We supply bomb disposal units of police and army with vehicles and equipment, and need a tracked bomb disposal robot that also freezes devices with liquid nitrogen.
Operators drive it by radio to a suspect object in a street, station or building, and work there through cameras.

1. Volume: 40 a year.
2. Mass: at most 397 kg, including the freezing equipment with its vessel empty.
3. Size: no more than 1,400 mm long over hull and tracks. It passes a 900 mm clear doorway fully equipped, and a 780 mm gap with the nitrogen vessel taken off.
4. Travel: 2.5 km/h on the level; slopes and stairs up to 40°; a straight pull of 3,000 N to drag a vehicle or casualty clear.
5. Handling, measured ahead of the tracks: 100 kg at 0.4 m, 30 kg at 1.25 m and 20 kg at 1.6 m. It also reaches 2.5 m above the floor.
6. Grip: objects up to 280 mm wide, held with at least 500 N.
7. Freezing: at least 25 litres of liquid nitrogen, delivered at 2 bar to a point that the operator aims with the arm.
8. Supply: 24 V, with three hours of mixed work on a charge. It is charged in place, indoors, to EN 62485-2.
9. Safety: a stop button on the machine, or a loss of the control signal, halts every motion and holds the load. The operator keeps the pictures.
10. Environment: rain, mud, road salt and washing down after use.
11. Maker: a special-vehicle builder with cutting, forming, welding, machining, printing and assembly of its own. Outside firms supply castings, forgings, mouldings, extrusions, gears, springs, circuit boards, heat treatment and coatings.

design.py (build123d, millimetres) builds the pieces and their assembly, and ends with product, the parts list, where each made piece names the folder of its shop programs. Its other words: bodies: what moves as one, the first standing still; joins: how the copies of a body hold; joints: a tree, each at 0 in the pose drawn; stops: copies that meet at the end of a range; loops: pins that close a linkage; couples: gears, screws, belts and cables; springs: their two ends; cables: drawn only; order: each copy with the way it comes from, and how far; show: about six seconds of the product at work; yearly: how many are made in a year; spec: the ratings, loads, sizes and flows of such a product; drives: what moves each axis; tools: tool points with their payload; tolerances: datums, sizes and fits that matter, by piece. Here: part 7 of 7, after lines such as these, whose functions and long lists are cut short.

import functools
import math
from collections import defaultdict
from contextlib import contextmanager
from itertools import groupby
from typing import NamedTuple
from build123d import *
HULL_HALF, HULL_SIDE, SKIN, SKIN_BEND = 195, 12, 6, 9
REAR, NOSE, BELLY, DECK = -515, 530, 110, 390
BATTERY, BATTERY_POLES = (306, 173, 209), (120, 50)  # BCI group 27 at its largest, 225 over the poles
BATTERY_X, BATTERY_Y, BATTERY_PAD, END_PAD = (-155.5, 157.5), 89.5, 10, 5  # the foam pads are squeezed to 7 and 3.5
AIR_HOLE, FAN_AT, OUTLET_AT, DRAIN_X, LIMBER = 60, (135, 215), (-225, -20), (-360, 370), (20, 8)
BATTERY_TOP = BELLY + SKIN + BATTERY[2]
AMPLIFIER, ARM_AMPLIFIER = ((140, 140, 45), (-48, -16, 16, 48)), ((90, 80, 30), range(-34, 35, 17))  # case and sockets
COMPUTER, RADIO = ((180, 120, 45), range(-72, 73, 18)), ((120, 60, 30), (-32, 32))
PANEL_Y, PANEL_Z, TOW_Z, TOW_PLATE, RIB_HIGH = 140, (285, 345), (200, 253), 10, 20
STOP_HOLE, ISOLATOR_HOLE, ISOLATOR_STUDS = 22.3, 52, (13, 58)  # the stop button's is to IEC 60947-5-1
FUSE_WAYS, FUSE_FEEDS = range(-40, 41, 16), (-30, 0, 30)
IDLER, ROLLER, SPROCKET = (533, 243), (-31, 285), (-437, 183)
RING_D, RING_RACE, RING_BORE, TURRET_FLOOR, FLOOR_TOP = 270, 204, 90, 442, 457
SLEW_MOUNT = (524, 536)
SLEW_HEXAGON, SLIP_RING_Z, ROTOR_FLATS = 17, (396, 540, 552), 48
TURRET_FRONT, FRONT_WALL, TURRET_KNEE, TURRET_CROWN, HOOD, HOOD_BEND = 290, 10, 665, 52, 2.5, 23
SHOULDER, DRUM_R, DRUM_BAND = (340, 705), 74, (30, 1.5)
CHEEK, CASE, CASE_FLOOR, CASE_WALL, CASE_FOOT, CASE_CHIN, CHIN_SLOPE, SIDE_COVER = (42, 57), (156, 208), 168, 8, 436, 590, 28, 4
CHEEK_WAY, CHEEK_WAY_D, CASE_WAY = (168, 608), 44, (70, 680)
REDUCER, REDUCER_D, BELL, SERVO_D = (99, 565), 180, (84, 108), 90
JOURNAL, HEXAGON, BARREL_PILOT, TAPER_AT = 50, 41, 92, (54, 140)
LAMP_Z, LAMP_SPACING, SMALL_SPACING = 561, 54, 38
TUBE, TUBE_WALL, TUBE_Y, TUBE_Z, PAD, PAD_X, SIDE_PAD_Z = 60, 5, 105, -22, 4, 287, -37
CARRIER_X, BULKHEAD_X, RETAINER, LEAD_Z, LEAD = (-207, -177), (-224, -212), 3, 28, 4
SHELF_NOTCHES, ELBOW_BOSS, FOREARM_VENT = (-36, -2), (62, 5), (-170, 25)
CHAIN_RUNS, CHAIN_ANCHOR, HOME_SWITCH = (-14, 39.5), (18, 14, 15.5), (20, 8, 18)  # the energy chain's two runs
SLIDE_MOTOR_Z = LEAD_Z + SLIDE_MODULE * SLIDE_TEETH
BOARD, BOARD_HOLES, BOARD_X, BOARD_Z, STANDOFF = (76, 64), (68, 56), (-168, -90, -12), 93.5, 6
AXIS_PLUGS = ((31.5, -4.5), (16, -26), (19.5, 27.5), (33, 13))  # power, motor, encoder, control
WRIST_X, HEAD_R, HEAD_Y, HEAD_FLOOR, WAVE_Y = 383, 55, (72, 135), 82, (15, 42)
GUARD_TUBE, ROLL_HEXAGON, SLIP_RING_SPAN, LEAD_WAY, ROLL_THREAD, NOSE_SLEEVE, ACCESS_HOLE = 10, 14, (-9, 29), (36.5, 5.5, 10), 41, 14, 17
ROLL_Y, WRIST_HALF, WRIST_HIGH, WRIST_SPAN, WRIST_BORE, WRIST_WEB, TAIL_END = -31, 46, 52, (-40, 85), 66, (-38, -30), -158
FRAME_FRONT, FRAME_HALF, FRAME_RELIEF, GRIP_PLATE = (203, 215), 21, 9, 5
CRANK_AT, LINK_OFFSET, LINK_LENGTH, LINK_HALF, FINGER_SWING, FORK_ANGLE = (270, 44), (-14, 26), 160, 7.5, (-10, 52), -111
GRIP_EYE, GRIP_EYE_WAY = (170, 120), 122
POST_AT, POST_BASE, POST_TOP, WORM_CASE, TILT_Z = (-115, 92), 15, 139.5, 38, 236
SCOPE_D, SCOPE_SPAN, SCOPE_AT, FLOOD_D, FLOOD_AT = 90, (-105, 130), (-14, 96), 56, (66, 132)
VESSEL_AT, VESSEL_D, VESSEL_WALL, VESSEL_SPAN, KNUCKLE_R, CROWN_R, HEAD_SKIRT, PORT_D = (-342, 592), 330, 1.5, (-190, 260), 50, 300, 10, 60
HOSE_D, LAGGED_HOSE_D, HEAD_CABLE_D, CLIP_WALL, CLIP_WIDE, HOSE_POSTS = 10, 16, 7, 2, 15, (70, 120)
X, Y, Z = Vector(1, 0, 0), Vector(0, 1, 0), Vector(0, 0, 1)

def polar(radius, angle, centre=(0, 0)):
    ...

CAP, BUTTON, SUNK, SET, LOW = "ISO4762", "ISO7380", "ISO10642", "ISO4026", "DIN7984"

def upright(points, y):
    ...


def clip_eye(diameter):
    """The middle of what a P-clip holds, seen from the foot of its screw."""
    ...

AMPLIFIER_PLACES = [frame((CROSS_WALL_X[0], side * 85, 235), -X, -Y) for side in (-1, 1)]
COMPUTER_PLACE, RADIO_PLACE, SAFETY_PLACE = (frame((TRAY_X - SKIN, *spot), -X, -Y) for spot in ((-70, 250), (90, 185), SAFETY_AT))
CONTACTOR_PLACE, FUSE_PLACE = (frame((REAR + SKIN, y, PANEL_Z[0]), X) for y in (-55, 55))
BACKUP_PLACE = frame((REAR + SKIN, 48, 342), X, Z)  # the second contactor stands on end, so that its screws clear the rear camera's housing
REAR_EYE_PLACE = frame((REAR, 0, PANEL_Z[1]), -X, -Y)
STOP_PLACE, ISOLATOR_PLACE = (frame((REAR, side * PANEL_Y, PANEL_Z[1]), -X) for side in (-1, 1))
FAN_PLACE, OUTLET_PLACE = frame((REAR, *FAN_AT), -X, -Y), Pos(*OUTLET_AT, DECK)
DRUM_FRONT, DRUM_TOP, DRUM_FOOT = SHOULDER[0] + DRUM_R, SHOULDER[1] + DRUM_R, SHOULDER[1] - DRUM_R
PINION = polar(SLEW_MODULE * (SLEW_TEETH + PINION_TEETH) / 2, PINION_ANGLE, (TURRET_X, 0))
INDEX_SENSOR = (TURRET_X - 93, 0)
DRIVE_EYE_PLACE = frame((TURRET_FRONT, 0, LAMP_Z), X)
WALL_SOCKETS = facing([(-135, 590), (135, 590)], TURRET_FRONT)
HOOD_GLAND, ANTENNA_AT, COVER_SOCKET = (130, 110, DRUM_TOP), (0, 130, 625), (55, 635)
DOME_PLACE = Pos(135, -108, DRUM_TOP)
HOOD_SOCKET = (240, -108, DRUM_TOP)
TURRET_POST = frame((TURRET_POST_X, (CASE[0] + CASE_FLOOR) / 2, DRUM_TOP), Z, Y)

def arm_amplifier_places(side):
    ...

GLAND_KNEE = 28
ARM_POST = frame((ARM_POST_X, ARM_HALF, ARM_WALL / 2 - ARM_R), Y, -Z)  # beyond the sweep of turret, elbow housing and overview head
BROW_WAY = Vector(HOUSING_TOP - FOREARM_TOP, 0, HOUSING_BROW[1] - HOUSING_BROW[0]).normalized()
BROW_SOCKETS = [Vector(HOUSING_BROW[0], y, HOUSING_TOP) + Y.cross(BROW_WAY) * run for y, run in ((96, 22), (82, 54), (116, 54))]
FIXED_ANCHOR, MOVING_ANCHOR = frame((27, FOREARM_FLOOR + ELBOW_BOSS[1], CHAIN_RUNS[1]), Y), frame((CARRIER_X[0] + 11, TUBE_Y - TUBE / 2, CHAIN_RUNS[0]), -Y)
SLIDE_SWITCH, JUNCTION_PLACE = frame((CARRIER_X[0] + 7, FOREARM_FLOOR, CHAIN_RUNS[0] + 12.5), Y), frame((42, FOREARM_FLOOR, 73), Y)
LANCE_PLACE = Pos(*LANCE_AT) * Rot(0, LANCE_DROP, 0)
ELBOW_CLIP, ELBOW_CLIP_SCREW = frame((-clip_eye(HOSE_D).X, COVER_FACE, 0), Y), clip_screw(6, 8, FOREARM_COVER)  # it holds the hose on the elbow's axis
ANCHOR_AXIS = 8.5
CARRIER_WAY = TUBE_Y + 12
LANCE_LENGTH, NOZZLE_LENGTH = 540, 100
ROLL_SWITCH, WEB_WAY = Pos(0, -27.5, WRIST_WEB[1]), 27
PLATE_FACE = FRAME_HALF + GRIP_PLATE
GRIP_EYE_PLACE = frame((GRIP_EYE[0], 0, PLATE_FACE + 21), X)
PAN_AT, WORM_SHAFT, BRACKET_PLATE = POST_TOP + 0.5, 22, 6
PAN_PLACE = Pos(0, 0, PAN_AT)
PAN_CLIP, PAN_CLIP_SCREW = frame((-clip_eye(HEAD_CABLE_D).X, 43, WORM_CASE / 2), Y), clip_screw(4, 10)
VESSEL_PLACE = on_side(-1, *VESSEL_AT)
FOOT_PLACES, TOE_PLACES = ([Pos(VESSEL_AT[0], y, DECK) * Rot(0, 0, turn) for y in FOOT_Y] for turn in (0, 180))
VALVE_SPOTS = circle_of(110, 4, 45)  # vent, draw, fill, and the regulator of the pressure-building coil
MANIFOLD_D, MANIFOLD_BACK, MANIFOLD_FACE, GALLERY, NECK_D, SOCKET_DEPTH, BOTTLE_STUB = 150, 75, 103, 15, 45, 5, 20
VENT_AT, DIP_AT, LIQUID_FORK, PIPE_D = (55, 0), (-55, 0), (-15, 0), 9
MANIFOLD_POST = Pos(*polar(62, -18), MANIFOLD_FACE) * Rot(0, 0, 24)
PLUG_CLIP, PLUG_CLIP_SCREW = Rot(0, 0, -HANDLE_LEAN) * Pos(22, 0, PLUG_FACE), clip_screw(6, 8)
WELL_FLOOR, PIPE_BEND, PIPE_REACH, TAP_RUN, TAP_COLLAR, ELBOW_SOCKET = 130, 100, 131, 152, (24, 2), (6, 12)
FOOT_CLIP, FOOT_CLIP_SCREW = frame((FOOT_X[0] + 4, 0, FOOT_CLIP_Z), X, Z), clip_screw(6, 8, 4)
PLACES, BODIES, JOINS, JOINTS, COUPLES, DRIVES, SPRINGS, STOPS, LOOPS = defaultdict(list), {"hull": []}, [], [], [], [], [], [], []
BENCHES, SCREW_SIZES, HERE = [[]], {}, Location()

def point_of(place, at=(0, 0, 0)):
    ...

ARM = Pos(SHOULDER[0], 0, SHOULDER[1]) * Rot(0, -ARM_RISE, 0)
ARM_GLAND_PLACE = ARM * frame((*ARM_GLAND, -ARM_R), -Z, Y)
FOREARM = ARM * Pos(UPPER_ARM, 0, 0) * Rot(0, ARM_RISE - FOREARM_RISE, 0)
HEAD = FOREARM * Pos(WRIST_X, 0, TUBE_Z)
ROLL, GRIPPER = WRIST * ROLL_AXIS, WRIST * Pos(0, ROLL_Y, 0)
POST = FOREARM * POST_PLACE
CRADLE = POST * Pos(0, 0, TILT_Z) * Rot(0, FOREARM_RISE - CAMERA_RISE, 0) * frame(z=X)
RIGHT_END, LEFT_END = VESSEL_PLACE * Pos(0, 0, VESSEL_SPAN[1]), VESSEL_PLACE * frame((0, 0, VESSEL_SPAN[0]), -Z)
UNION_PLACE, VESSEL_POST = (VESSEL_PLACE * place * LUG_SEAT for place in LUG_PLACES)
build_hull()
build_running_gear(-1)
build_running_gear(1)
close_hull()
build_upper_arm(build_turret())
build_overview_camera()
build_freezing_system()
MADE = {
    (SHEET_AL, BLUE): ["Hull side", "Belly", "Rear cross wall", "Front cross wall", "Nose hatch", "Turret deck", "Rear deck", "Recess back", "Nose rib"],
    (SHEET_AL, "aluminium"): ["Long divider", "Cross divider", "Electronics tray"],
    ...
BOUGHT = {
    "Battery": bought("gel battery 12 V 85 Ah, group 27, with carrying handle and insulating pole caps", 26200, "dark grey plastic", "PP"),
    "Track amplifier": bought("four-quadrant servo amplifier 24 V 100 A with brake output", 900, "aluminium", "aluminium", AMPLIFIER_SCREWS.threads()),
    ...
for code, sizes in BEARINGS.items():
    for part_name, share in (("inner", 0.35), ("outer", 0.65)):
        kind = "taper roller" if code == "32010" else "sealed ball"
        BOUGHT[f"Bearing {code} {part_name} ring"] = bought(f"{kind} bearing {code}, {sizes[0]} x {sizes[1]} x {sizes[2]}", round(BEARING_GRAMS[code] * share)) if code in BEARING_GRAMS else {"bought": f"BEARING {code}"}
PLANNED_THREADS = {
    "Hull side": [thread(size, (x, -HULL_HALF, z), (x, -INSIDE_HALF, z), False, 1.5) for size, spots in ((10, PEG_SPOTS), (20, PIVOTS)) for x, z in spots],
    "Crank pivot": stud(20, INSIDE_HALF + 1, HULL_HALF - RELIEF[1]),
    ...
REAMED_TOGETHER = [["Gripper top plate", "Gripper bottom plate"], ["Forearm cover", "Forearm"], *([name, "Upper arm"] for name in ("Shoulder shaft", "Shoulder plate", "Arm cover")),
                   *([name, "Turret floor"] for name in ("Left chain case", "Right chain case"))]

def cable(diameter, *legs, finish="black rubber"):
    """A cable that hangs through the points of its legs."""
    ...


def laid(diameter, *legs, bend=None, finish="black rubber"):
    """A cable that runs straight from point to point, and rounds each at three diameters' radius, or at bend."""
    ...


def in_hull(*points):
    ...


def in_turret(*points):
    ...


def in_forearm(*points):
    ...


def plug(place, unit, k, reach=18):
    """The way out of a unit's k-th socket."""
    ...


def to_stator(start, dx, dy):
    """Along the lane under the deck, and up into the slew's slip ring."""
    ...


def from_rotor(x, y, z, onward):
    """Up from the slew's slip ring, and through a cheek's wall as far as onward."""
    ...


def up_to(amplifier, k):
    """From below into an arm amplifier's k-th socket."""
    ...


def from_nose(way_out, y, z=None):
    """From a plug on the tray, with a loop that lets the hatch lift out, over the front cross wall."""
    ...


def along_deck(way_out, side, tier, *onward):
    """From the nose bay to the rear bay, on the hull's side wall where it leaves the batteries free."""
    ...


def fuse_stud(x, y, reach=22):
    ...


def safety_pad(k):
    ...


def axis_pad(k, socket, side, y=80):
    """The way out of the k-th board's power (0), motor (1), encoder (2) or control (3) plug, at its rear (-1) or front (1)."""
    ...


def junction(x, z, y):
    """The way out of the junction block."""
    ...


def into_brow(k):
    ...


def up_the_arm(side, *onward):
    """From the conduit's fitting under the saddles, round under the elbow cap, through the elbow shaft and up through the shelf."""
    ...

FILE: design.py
def from_slip_ring(side, onward):
    """From the front face of the wrist slip ring's rotor, through a slanted hole and along the roll shaft's bore."""
    face, mouth = SLIP_RING_SPAN[1], LEAD_WAY[0]
    return "gripper", ROLL, [(0, side * r, z) for r, z in ((15, face), (15, mouth - 2.5), (2.5, mouth + 10), (2.5, onward))]


def clipped(body, place, diameter, way=1, post=0):
    """The straight run through a P-clip, which may stand on a post."""
    return body, place * Pos(0, 0, post), [clip_eye(diameter) + Y * way * y for y in (-CLIP_WIDE, 0, CLIP_WIDE)]


def lamp_leads(body, place, depth, spacing):
    """From the camera's stud, through the channel in the housing's back, to both lamps."""
    return [cable(3, (body, place, [(0, 0, depth - 30), (side * 3, 0, 6.5), (side * 10, 0, 3.7), (side * (spacing - 10), 0, 3.7), (side * (spacing - 3), 0, 6.5), (side * spacing, 0, depth - 30)])) for side in (-1, 1)]


LANE_Z, POLE_Z, POLE_Y = 359, BATTERY_TOP + 10, BATTERY_Y - BATTERY_POLES[1]
POLE_X = [x + end * BATTERY_POLES[0] for x in BATTERY_X for end in (-1, 1)]
FUSE_STUDS, MAIN_STUDS = [point_of(FUSE_PLACE, (x, 0, 34)) for x in (-25, 25)], [point_of(CONTACTOR_PLACE, (x, 0, 78)) for x in (12, -12)]
BACKUP_STUDS = [point_of(BACKUP_PLACE, (x, 0, 78)) for x in (12, -12)]
(FAN_WAY, CONTROL_WAY, CHARGE_WAY, RIGHT_WAY, LEFT_WAY, ARM_WAY), (CONTROL_FEED, DRIVE_FEED, MINUS_BAR) = [fuse_stud(x, 14, 45) for x in FUSE_WAYS], [fuse_stud(x, -14) for x in FUSE_FEEDS]
ISOLATOR_IN, ISOLATOR_OUT = (point_of(ISOLATOR_PLACE, (side * ISOLATOR_STUDS[0], 0, -ISOLATOR_STUDS[1])) for side in (1, -1))
STOP_BACK = point_of(STOP_PLACE, (0, 0, -SKIN - 42))
SHOULDER_AMPLIFIER, (ELBOW_AMPLIFIER, SLEW_AMPLIFIER) = arm_amplifier_places(1)[0], arm_amplifier_places(-1)
CHEEK_AMPLIFIERS, (SUPPLY, BUS_IN, SENSOR, BUS_OUT, MOTOR) = ((1, SHOULDER_AMPLIFIER), (-1, ELBOW_AMPLIFIER)), range(5)
CHAIN_PLANE, CHAIN_BEND = FIXED_ANCHOR.position.Y + ANCHOR_AXIS, (CHAIN_RUNS[1] - CHAIN_RUNS[0]) / 2
CHAIN_ENDS = [point_of(anchor, (CHAIN_ANCHOR[0] / 2, 0, ANCHOR_AXIS)) for anchor in (FIXED_ANCHOR, MOVING_ANCHOR)]
BOARD_FORK, SLIDE_FORK, WRIST_FORK, HEAD_FORK = (-6, 82, 68), (90, CARRIER_WAY, TUBE_Z), (41, 0, 0), (-3, 50, 184)  # where hybrid cables part into their tails
SCOPE, LANCE = CRADLE * Pos(*SCOPE_AT), FOREARM * LANCE_PLACE
VALVES = [VESSEL_PLACE * Pos(*spot, VESSEL_SPAN[1] + MANIFOLD_FACE + 13) * Rot(0, 0, 45 + 90 * k) for k, spot in enumerate(VALVE_SPOTS)]  # x runs along each outlet
POWER = "red rubber"

# Rails: 24 V, 170 Ah from two pairs of gel batteries, through the 200 A fuse and the isolator; all that only this fuse guards is 35 mm2.
#   Drive rail, behind two contactors in series: two track amplifiers (100 A each); through the fuse block, each cheek's amplifiers (50 A, 6 mm2) and the axis boards (20 A, 2.5 mm2; two axes at their limit and the brakes take 14 A);
#     from the last axis board, through a 3 A fuse in the junction block, pan and tilt (0.8 A).
#   Control rail, always on: through the fuse block (15 A, 2.5 mm2) to the safety board. It takes 4.8 A with all lights on and 6.8 A with the sockets at their rating, on seven branches with a fuse each:
#     computer and radio 1.5 A on 3 A; stop loop, both coils and watchdog 0.3 A on 1 A; the drives' logic, encoders and sensing heads 0.6 A on 2 A; cameras 0.4 A on 1 A; accessory sockets 2 A in all on 3 A;
#     six lamps 1.3 A on 2 A and the floodlight 0.8 A on 2 A, each through a transistor that the computer switches. The branches run on as cores of the bus and video cables.
#   The charging socket (30 A, 4 mm2) and the battery fan (1 A) have their own fuses; both lie behind the isolator, so the fan runs whenever the batteries can be charged.
#   Each branch of the fuse block is a plugged two-core cable whose minus lies on the block's negative bar; it is drawn from its fuse only
# Track amplifiers, each on a bus cable from the computer: track motors (35 mm2), with their brakes and encoders on a second cable.
# All that goes to the turret passes the slew's slip ring.
# Arm amplifiers (30 A each), on the turret's CAN bus from the computer to shoulder, elbow and slew in turn: each one's motor with brake and encoder in one hybrid cable, and its sensing head.
# The arm's hybrid cable (five control branches, CAN and two video pairs) ends on the junction block, which serves the axis boards, the gripper's camera and lamps, the overview head and two brow sockets.
# Axis boards (2 x 6.5 A each): 1 roll with its home switch, and grip, which homes on its stop (through the wrist's slip ring); 2 pitch with its absolute encoder, and the lance valve; 3 slide with its home switch.
# The overview head's hybrid cable: the drive rail and CAN to the drivers in the pan and tilt motors; the camera and floodlight branches, and video.
# The stop button and the computer's heartbeat go to the safety board, which feeds both contactors' coils and reads their auxiliary contacts; without the drive rail every motor is dead and all brakes close.
CABLES = [
    *(cable(12, in_hull((x, 8.5 - POLE_Y, POLE_Z), (x, POLE_Y - 8.5, POLE_Z))) for x in POLE_X[1::2]),
    *(cable(12, in_hull((POLE_X[2] - 8, side * (POLE_Y + 3), POLE_Z), (POLE_X[1], side * (POLE_Y + 19), POLE_Z), (POLE_X[0] + 70, side * (POLE_Y + 15), POLE_Z), (POLE_X[0] + 8, side * (POLE_Y + 3), POLE_Z)), finish=finish)
      for side, finish in ((1, POWER), (-1, "black rubber"))),
    cable(12, in_hull((POLE_X[0] - 8.5, POLE_Y, POLE_Z), (-325, POLE_Y, POLE_Z), (-350, POLE_Y, POLE_Z - 2), (-435, 30, PANEL_Z[0] + 3), FUSE_STUDS[0]), finish=POWER),
    laid(12, in_hull(FUSE_STUDS[1], (-418, *FUSE_STUDS[1][1:]), (-418, *ISOLATOR_IN[1:]), ISOLATOR_IN), finish=POWER),
    laid(12, in_hull(ISOLATOR_OUT, (-385, *ISOLATOR_OUT[1:]), (-385, *BACKUP_STUDS[0][1:]), BACKUP_STUDS[0]), finish=POWER),
    laid(12, in_hull(BACKUP_STUDS[1], (-392, BACKUP_STUDS[1][1], 318), (-392, *MAIN_STUDS[0][1:]), MAIN_STUDS[0]), finish=POWER),
    cable(12, in_hull(MAIN_STUDS[1], (-410, -55, 279), *plug(AMPLIFIER_PLACES[0], AMPLIFIER, 0)[::-1]), finish=POWER),
    cable(12, in_hull(MAIN_STUDS[1], (-404, -45, 259), (-402, 5, 254), (-430, 70, 262), (-420, 120, 270), *plug(AMPLIFIER_PLACES[1], AMPLIFIER, 0)[::-1]), finish=POWER),
    cable(12, in_hull((POLE_X[0] - 8.5, -POLE_Y, POLE_Z), (-360, -POLE_Y, POLE_Z), (-408, -30, 310), *plug(AMPLIFIER_PLACES[0], AMPLIFIER, 0)[::-1])),
    cable(12, in_hull((POLE_X[0] - 8.5, -POLE_Y, POLE_Z), (-345, -15, 340), (-400, 70, 312), (-412, 122, 290), *plug(AMPLIFIER_PLACES[1], AMPLIFIER, 0)[::-1])),
    cable(12, in_hull((POLE_X[0] - 8.5, -POLE_Y, POLE_Z), (-350, -52, 339), *MINUS_BAR[::-1])),
    cable(12, in_hull(MAIN_STUDS[1], (-402, -74, 298), (-410, -76, 326), *DRIVE_FEED[::-1]), finish=POWER),
    laid(12, in_hull(ISOLATOR_OUT, (-416, *ISOLATOR_OUT[1:]), (-430, *CONTROL_FEED[0][1:]), CONTROL_FEED[0]), finish=POWER),
    *(cable(d, in_hull(*plug(place, AMPLIFIER, k), (-418, side * y, 264), (SPROCKET[0] + r / 6, side * y, SPROCKET[1] + 0.986 * r)))
      for side, place in zip((-1, 1), AMPLIFIER_PLACES) for k, d, y, r in ((2, 12, 85 - side * 16, 57.5), (3, 6, 85 - side * 52, 54.5 - side * 4.5))),
    *(laid(6, along_deck(plug(COMPUTER_PLACE, COMPUTER, k), side, 0, (-405, side * 165, 320), *plug(place, AMPLIFIER, 1, 32)[::-1])) for side, k, place in zip((-1, 1), (8, 2), AMPLIFIER_PLACES)),
    laid(6, along_deck(plug(COMPUTER_PLACE, COMPUTER, 6), 1, 1, (-425, 40, 372), (-470, 0, PANEL_Z[1]), (REAR - 12, 0, PANEL_Z[1]))),
    laid(6, along_deck(plug(COMPUTER_PLACE, COMPUTER, 7), -1, 1, (-460, -PANEL_Y, PANEL_Z[0]), (REAR + 14, -PANEL_Y, PANEL_Z[0]))),
    laid(10, in_hull(*CHARGE_WAY, (-445, 40, 311), (-455, PANEL_Y, PANEL_Z[0]), (REAR + 14, PANEL_Y, PANEL_Z[0]))),
    laid(7, along_deck(safety_pad(0), 1, 2.5, (-410, 0, 374), *CONTROL_WAY[::-1])),
    laid(3, in_hull(*FAN_WAY, (-440, -112, 250), (REAR + 12, -100, 250), *(point_of(FAN_PLACE, (*polar(AIR_HOLE / 2 - 1, 50), -z)) for z in (24, 2 * SKIN)))),
    laid(5, along_deck(safety_pad(2), -1, 3, (-435, *STOP_BACK[1:]), STOP_BACK)),
    laid(5, along_deck(safety_pad(3), -1, 2, (-420, -115, 310), *(point_of(CONTACTOR_PLACE, (x, 0, 45)) for x in (-55, -22)))),
    cable(5, in_hull(point_of(CONTACTOR_PLACE, (*polar(22, 29), 45)), point_of(BACKUP_PLACE, (*polar(22, 119), 45)))),  # the second contactor's cores run on
    cable(6, in_hull(*safety_pad(1), (372, 95, 252), (356, 25, 274), *plug(COMPUTER_PLACE, COMPUTER, 0)[::-1])),
    *(laid(3, in_hull(*safety_pad(5), (368, 20, 255), *plug(COMPUTER_PLACE, COMPUTER, k, 27)[::-1])) for k in (2, 6, 7, 8)),  # the rear bay's branches join its four cables at their plugs
    laid(6, in_hull(*plug(RADIO_PLACE, RADIO, 1, 50), *plug(COMPUTER_PLACE, COMPUTER, 1, 35)[::-1])),
    # to the slip ring: three feeds; the turret's bus, the arm's hybrid cable, and one for the turret's cameras and sockets; the antenna's lead; the control branches
    *(laid(d, in_hull(*way, *to_stator(-340, -14, dy))) for d, way, dy in ((12, RIGHT_WAY, -14), (12, LEFT_WAY, 0), (7, ARM_WAY, 12))),
    *(laid(d, in_hull(*from_nose(plug(COMPUTER_PLACE, COMPUTER, k), dy - 50), *to_stator(250, 16, dy))) for d, k, dy in ((6, 3, 6), (7, 4, -4), (8, 5, -14))),
    laid(5, in_hull(*from_nose(plug(RADIO_PLACE, RADIO, 0), 60), *to_stator(250, 16, 16))),
    laid(7, in_hull(*from_nose(safety_pad(4), 75), *to_stator(250, 4, 26))),
    # from the slip ring: the amplifiers' feeds and bus, and on to their motors and sensing heads
    laid(12, in_turret(*from_rotor(161, 8, 617, 80), *up_to(SHOULDER_AMPLIFIER, SUPPLY))),
    laid(12, in_turret(*from_rotor(161, -8, 617, 80), (140, -135, 676), *up_to(ELBOW_AMPLIFIER, SUPPLY)[1:])),
    laid(12, in_turret(*plug(ELBOW_AMPLIFIER, ARM_AMPLIFIER, SUPPLY, 35), (131, -140, 768), *plug(SLEW_AMPLIFIER, ARM_AMPLIFIER, SUPPLY, 35)[::-1])),
    laid(6, in_turret(*from_rotor(163, 18, 604, 70), (138, 82, 640), *up_to(SHOULDER_AMPLIFIER, BUS_IN))),
    laid(6, in_turret(*up_to(SHOULDER_AMPLIFIER, BUS_OUT)[::-1], (118, 84, 650), (152, 72, 606), (152, -72, 606), (118, -84, 650), *up_to(ELBOW_AMPLIFIER, BUS_IN))),
    laid(6, in_turret(*plug(ELBOW_AMPLIFIER, ARM_AMPLIFIER, BUS_OUT), (165, -118, 705), *plug(SLEW_AMPLIFIER, ARM_AMPLIFIER, BUS_IN)[::-1])),
    *(laid(8, in_turret(*((REDUCER[0], side * 73, REDUCER[1] + z) for z in (40, 90)), *up_to(place, MOTOR))) for side, place in CHEEK_AMPLIFIERS),
    laid(8, in_turret((*PINION, SLEW_MOUNT[1] + 208), (*PINION, 770), (168, PINION[1], 770), (184, 83, CHEEK_WAY[1]), (185, -75, CHEEK_WAY[1]), *up_to(SLEW_AMPLIFIER, MOTOR))),
    laid(4, in_turret((*INDEX_SENSOR, TURRET_FLOOR + 35.5), (*INDEX_SENSOR, 505), (149, -30, 505), (149, -30, 560), (157, -28, 596), (157, -75, 596), *up_to(SLEW_AMPLIFIER, SENSOR))),
    *(laid(4, in_turret(*((SHOULDER[0] - x, side * (sum(TAPER_AT) / 2 + 10), SHOULDER[1]) for x in (71.5, 84)), (256, side * 148, 735), *plug(place, ARM_AMPLIFIER, SENSOR, 55)[::-1])) for side, place in CHEEK_AMPLIFIERS),
    # the turret's cameras, its antenna, and its sockets for accessories (24 V and CAN)
    laid(5, in_turret((200, 0, SLIP_RING_Z[2]), (200, 0, 572), (240, 0, 572), (262, 0, LAMP_Z), (TURRET_FRONT + 10, 0, LAMP_Z))),
    laid(5, in_turret(*from_rotor(177, -5, 616, 108), (*HOOD_SOCKET[:2], 680), Vector(HOOD_SOCKET) - Z * 14)),
    laid(5, in_turret(*(Vector(HOOD_SOCKET) + Z * z for z in (22, 48))), ("turret", DOME_PLACE, [(60, -62, 42), (12, -62, 36), (12, 0, 36), (-25, 0, 31), (-50, 0, 31)]), bend=18),
    laid(5, in_turret(*from_rotor(170, 16, 606, 96), (140, 96, 632), (27.5, 96, ANTENNA_AT[2]), *(Vector(ANTENNA_AT) + X * x for x in (27.5, 12)))),
    *(laid(4, in_turret(*from_rotor(177, math.copysign(21, y), 596, 88), (205, y, z), (x - 14, y, z))) for x, y, z in WALL_SOCKETS),
    laid(4, in_turret(*from_rotor(177, 15, 604, 100), (165, 100, 664), (CASE_WAY[0], 100, 664), *upright([CASE_WAY], 135), *upright([CASE_WAY, COVER_SOCKET], 183), *upright([COVER_SOCKET], CASE[1] + SIDE_COVER - 14))),
    # the arm's power and hybrid cables: to the hood, in a loop of conduit that reaches over the shoulder's whole range, and through the hollow elbow
    *(laid(7, in_turret(*from_rotor(x, 5, z, y), (x, y, 660), (139, y, 700), (139, y, 742), (HOOD_GLAND[0], y, 762), (HOOD_GLAND[0], y, DRUM_TOP + 9))) for x, y, z in ((170, 106.4, 620), (177, 113.6, 616))),
    laid(21, in_turret(*(Vector(HOOD_GLAND) + Z * z for z in (9, 140)), (385, 122, 910)), ("upper arm", ARM_GLAND_PLACE, [(118, 55, -75), (112, 0, GLAND_KNEE), (20, 0, GLAND_KNEE)]), bend=72),
    laid(7, *up_the_arm(-1, (-40, 120, 68), *axis_pad(2, 0, 1, 120)[::-1])),
    laid(7, *up_the_arm(1, (-33, 108, 68), *junction(44, 68, 108)[::-1])),
    # in the elbow housing; the boards are linked by flat jumpers
    *(laid(d, in_forearm(*axis_pad(k, socket, 1, 77), *axis_pad(k + 1, socket, -1, 77)[::-1])) for k in (0, 1) for d, socket in ((2.5, 0), (1.5, 3))),
    laid(4, in_forearm(*junction(33, 75, 82), *axis_pad(2, 3, 1, 82)[::-1])),
    laid(5, in_forearm(*axis_pad(0, 0, -1, 76), (-200, 76, 126), (-175, 130, 124), (5, 130, 124), *junction(49, 76, 130)[::-1])),  # the drive rail, on to pan and tilt
    *(laid(3, in_forearm(*junction(x, z, BROW_SOCKETS[k].Y), *into_brow(k)[k:])) for k, x, z in ((0, 42, 85), (1, 42, 81))),
    laid(3, in_forearm(*axis_pad(1, 1, -1, 78), (-85, 88, 58), (-55, 130, 60), (20, 130, 70), *into_brow(2))),
    laid(6, in_forearm(*axis_pad(2, 1, 1, 96), *((BULKHEAD_X[0] + x, TUBE_Y, SLIDE_MOTOR_Z) for x in (210, 178)))),
    laid(3, in_forearm(*axis_pad(2, 2, 1, 84), *((BULKHEAD_X[0] + x, TUBE_Y, SLIDE_MOTOR_Z + 10) for x in (200, 178)))),
    laid(2.5, in_forearm(*((SLIDE_SWITCH.position.X, 61, z) for z in (SLIDE_SWITCH.position.Z + HOME_SWITCH[1] / 2, 30)), (-42, 61, 30), (-42, 61, 54), (-40, 80, 63), *axis_pad(2, 2, 1)[::-1])),
    # the wrist's hybrid cable: its tails to the boards and the junction block, the energy chain that carries it over the slide's stroke (drawn round, simplified), and its way down the tube
    *(laid(3, in_forearm(BOARD_FORK, (-30, y, 69), *axis_pad(k, 1, side, y)[::-1])) for k, side, y in ((1, 1, 79), (0, 1, 82), (0, -1, 85))),
    *(laid(2.5, in_forearm(BOARD_FORK, (BOARD_FORK[0], y, BOARD_Z + AXIS_PLUGS[2][1]), *axis_pad(k, 2, side, y)[::-1])) for k, side, y in ((1, 1, 76), (1, -1, 79), (0, 1, 82), (0, -1, 85))),
    laid(3, in_forearm(BOARD_FORK, (0, 86, 76), *junction(34, 70, 86)[::-1])),
    laid(8.5, in_forearm(BOARD_FORK, (SHELF_NOTCHES[1] - 6, CHAIN_PLANE, CHAIN_RUNS[1] - 1.5), CHAIN_ENDS[0])),
    laid(CHAIN_ANCHOR[1], in_forearm(CHAIN_ENDS[0], *((CHAIN_ENDS[0][0] + CHAIN_BEND + 1, CHAIN_PLANE, z) for z in CHAIN_RUNS[::-1])), ("slide", FOREARM, CHAIN_ENDS[1:]), bend=CHAIN_BEND, finish="black plastic"),
    laid(8.5, ("slide", FOREARM, [CHAIN_ENDS[1], (CARRIER_X[0] - 26, CHAIN_PLANE, CHAIN_RUNS[0]), (CARRIER_X[0] - 26, CARRIER_WAY, TUBE_Z), SLIDE_FORK])),
    laid(6, ("slide", FOREARM, [SLIDE_FORK, (140, TUBE_Y, TUBE_Z), (WRIST_X - 208, TUBE_Y, TUBE_Z)])),
    laid(2.5, ("slide", FOREARM, [SLIDE_FORK]), ("slide", HEAD, [(-240, 127, -18), (-60, 127, -18), (-35, 127, -6), (-20, 127, -6)])),
    laid(7, ("slide", FOREARM, [SLIDE_FORK]), ("slide", HEAD, [(-240, 126, 18), (-75, 126, 18), (-46, 126, 14.5), (-31.5, 153, 10), (0.3, 153, 0), (0, 70, 0)]), ("wrist", ROLL, [WRIST_FORK])),
    *(laid(3, ("wrist", ROLL, [WRIST_FORK, *tail])) for tail in ([(27.4, 0, 0)], [(30.5, 0, 0), (30.5, 0, -14), (WEB_WAY, 0, -26), (WEB_WAY, 0, WRIST_WEB[0] - 52), (23, 0, WRIST_WEB[0] - 60)],
                                                                 [(30.5, -3, 0), (30, -4, -14), (20, -20, WRIST_WEB[1] + 9), (HOME_SWITCH[0] / 2, -27, WRIST_WEB[1] + 9)])),
    laid(4, from_slip_ring(-1, FRAME_FRONT[0] - 80)),
    laid(4, from_slip_ring(1, GRIP_EYE_WAY - 2), ("gripper", GRIPPER, [(GRIP_EYE_WAY, 0, PLATE_FACE + 21), (GRIP_EYE[0] + GRIP_EYE[1] - 30, 0, PLATE_FACE + 21)])),
    *lamp_leads("hull", REAR_EYE_PLACE, 42, SMALL_SPACING), *lamp_leads("turret", DRIVE_EYE_PLACE, 40, LAMP_SPACING), *lamp_leads("gripper", GRIPPER * GRIP_EYE_PLACE, GRIP_EYE[1], SMALL_SPACING),
    # the overview head's hybrid cable: a loop from the post to the clip on the pan motor winds half round the post either way; then its tails to pan, tilt, camera and floodlight
    cable(HEAD_CABLE_D, in_forearm(*junction(34, 63, 80), (26, 96, 72), (0, 99, 100), (-40, 92, 118), (-92, 92, 120)),
          ("forearm", POST, [(2, 0, -6), (0, 0, 25), (2, -3, 55), (0, 1, 67), (0, 12, 75), (0, 27, 75), (0, 40, 75), (6, 62, 56), (-2, 69, 19), (-32, 70, 12), (-52, 68, 44), (-32, 60, 95)]),
          clipped("pan head", POST * PAN_PLACE * PAN_CLIP, HEAD_CABLE_D, -1), ("pan head", POST, [HEAD_FORK])),
    cable(5, ("pan head", POST, [HEAD_FORK, (-24, 58, 200), (-53, 74, 185), (-68, 63, 163), (-70, 45, PAN_AT + WORM_CASE / 2)])),
    cable(5, ("pan head", POST, [HEAD_FORK, (-28, 56, 207), (-88, 48, 210), (-100, 17, TILT_Z - 28)])),
    cable(6, ("pan head", POST, [HEAD_FORK, (-26, 52, 214), (-85, 48, 226), (-125, 25, 265)]), ("camera", SCOPE, [(0, -55, SCOPE_SPAN[0] - 62), (0, -14, SCOPE_SPAN[0] - 62), *((0, 0, SCOPE_SPAN[0] - z) for z in (38, 28, 0))])),
    cable(5, ("pan head", POST, [HEAD_FORK, (-20, 60, 212), (-65, 62, 245)]), ("camera", CRADLE * Pos(*FLOOD_AT), [(0, -40, -85), (0, -5, -62), (0, 0, -30)])),
    # freezing system: the valve's lead, and the insulated hose round the vessel to the union
    cable(5, in_forearm(BROW_SOCKETS[2] + BROW_WAY * 22, BROW_SOCKETS[2] + BROW_WAY * 42, (50, 160, 150)), ("forearm", LANCE, [(10, 0, 52), (-15, 0, 19)])),
    cable(LAGGED_HOSE_D, ("hull", VALVES[1], [(44, 0, 0)]), in_hull((-418, -376, 668), (-428, -377, 682), (-434, -381, 712), (-416, -391, 750), (-378, -405, 764), (-336, -423, 742), (-302, -439, 660)), clipped("hull", RIGHT_END * MANIFOLD_POST, LAGGED_HOSE_D, -1, HOSE_POSTS[0]),
          in_hull((-236, -428, 500), (-226, -300, 452)), *(clipped("hull", place * FOOT_CLIP, LAGGED_HOSE_D, -1) for place in FOOT_PLACES), ("hull", UNION_PLACE, [(0, 0, -28)])),
    # The hose to the lance is clipped to vessel, turret, upper arm and forearm. Each span has the slack for its own joint, and is too short to sag to a track; for work more than 135 degrees from ahead it is taken off the union.
    cable(HOSE_D, ("hull", UNION_PLACE, [(0, 0, 26), (0, 0, 56)]), in_hull((-233, 288, 475)), clipped("hull", LEFT_END * PLUG_CLIP, HOSE_D, -1), in_hull((-398, 278, 683)), clipped("hull", VESSEL_POST, HOSE_D, 1, HOSE_POSTS[0]),
          in_hull((-520, 265, 790), (-585, 315, 855), (-530, 325, 920), (-360, 290, 900), (-70, 260, 865), (130, 180, 857)), clipped("turret", TURRET_POST, HOSE_D, -1, HOSE_POSTS[0]), in_turret((350, 178, 846), (430, 180, 780)),
          ("upper arm", ARM, [(120, 180, -115), (190, 176, -165), (265, 166, -85)]), clipped("upper arm", ARM * ARM_POST, HOSE_D, -1, HOSE_POSTS[1]), ("upper arm", ARM, [(425, 162, -50), (495, 162, 45), (570, 162, 20), (640, 160, -70)]),
          in_forearm((-25, 156, -85)), clipped("forearm", FOREARM * ELBOW_CLIP, HOSE_D, -1), in_forearm((-16, 153, 45), (-58, 162, 56), (-202, 180, 5)), ("forearm", LANCE, [(-158, -7, -40), (-121, -2, -3), (-88, 0, 0), (-70, 0, 0)]), finish="white plastic"),
]

product = {
    "name": "Tracked bomb disposal robot",
    "yearly": 40,
    "pieces": {
        **{name: {"folder": name.lower().replace(" ", "_"), "material": material, "finish": finish, **({"threads": PLANNED_THREADS[name]} if name in PLANNED_THREADS else {})}
           for (material, finish), names in MADE.items() for name in names},
        **BOUGHT,
        **{name: {"bought": f"{kind} M{size}x{length}", "finish": "blackened steel" if kind == SET else "stainless steel" if size < 8 else "zinc steel"} for name, (kind, size, length) in SCREW_SIZES.items()},
    },
    "bodies": BODIES,
    "joins": JOINS,
    "joints": JOINTS,
    "stops": STOPS,
    "loops": LOOPS,
    "couples": COUPLES,
    "springs": SPRINGS,
    "drives": DRIVES,
    "tools": [{"on": "Gripper frame-1", "at": point_of(GRIPPER, (CRANK_AT[0] + LINK_LENGTH + 120, 0, 0)), "payload_kg": 30}],  # load chart: 30 kg at this reach, 20 kg at full reach, 100 kg close in on the lifting hook; at reach, half of that within 45 degrees of astern, where the tracks leave the ground at the last road wheel
    "tolerances": {"together": REAMED_TOGETHER},
    "cables": CABLES,
    "order": BENCHES[0],
    "show": [
        {"move": {"left track": 180, "right track": 180}, "seconds": 1},
        {"move": {"slew": 20, "shoulder": -8, "elbow": -16, "wrist pitch": -8, "grip": 25, "pan": -15, "tilt": 25}, "seconds": 1.5},
        {"move": {"slide": 300, "wrist roll": 90}, "seconds": 1},
        {"move": {"grip": 0}, "seconds": 0.6},
        {"move": {"slew": -35, "shoulder": 50, "elbow": -55, "slide": 0, "wrist pitch": 20, "wrist roll": 0, "pan": 20}, "seconds": 2},
    ],
    "spec": {"grams": 375000 + 22000, "volts": 24, "run_hours": 3,
             "loads": [{"on": "Tow eye-1", "newtons": 3000, "way": [-1, 0, 0]}],
             "flows": [{"of": "liquid nitrogen", "bar": 2, "in": point_of(LANCE, (-66, 0, 0)), "out": point_of(LANCE, (LANCE_LENGTH + NOZZLE_LENGTH - 26, 0, 0)), "bore": 8},
                       *({"of": medium, "bar": 2, "in": point_of(VESSEL_PLACE, (0.03 * x, 0.97 * up * PIPE_REACH, PIPE_BEND)), "out": point_of(valve, (40, 0, 0)), "bore": 5}
                         for medium, x, up, valve in (("liquid nitrogen", DIP_AT[0], -1, VALVES[1]), ("nitrogen", VENT_AT[0], 1, VALVES[0])))]},
}
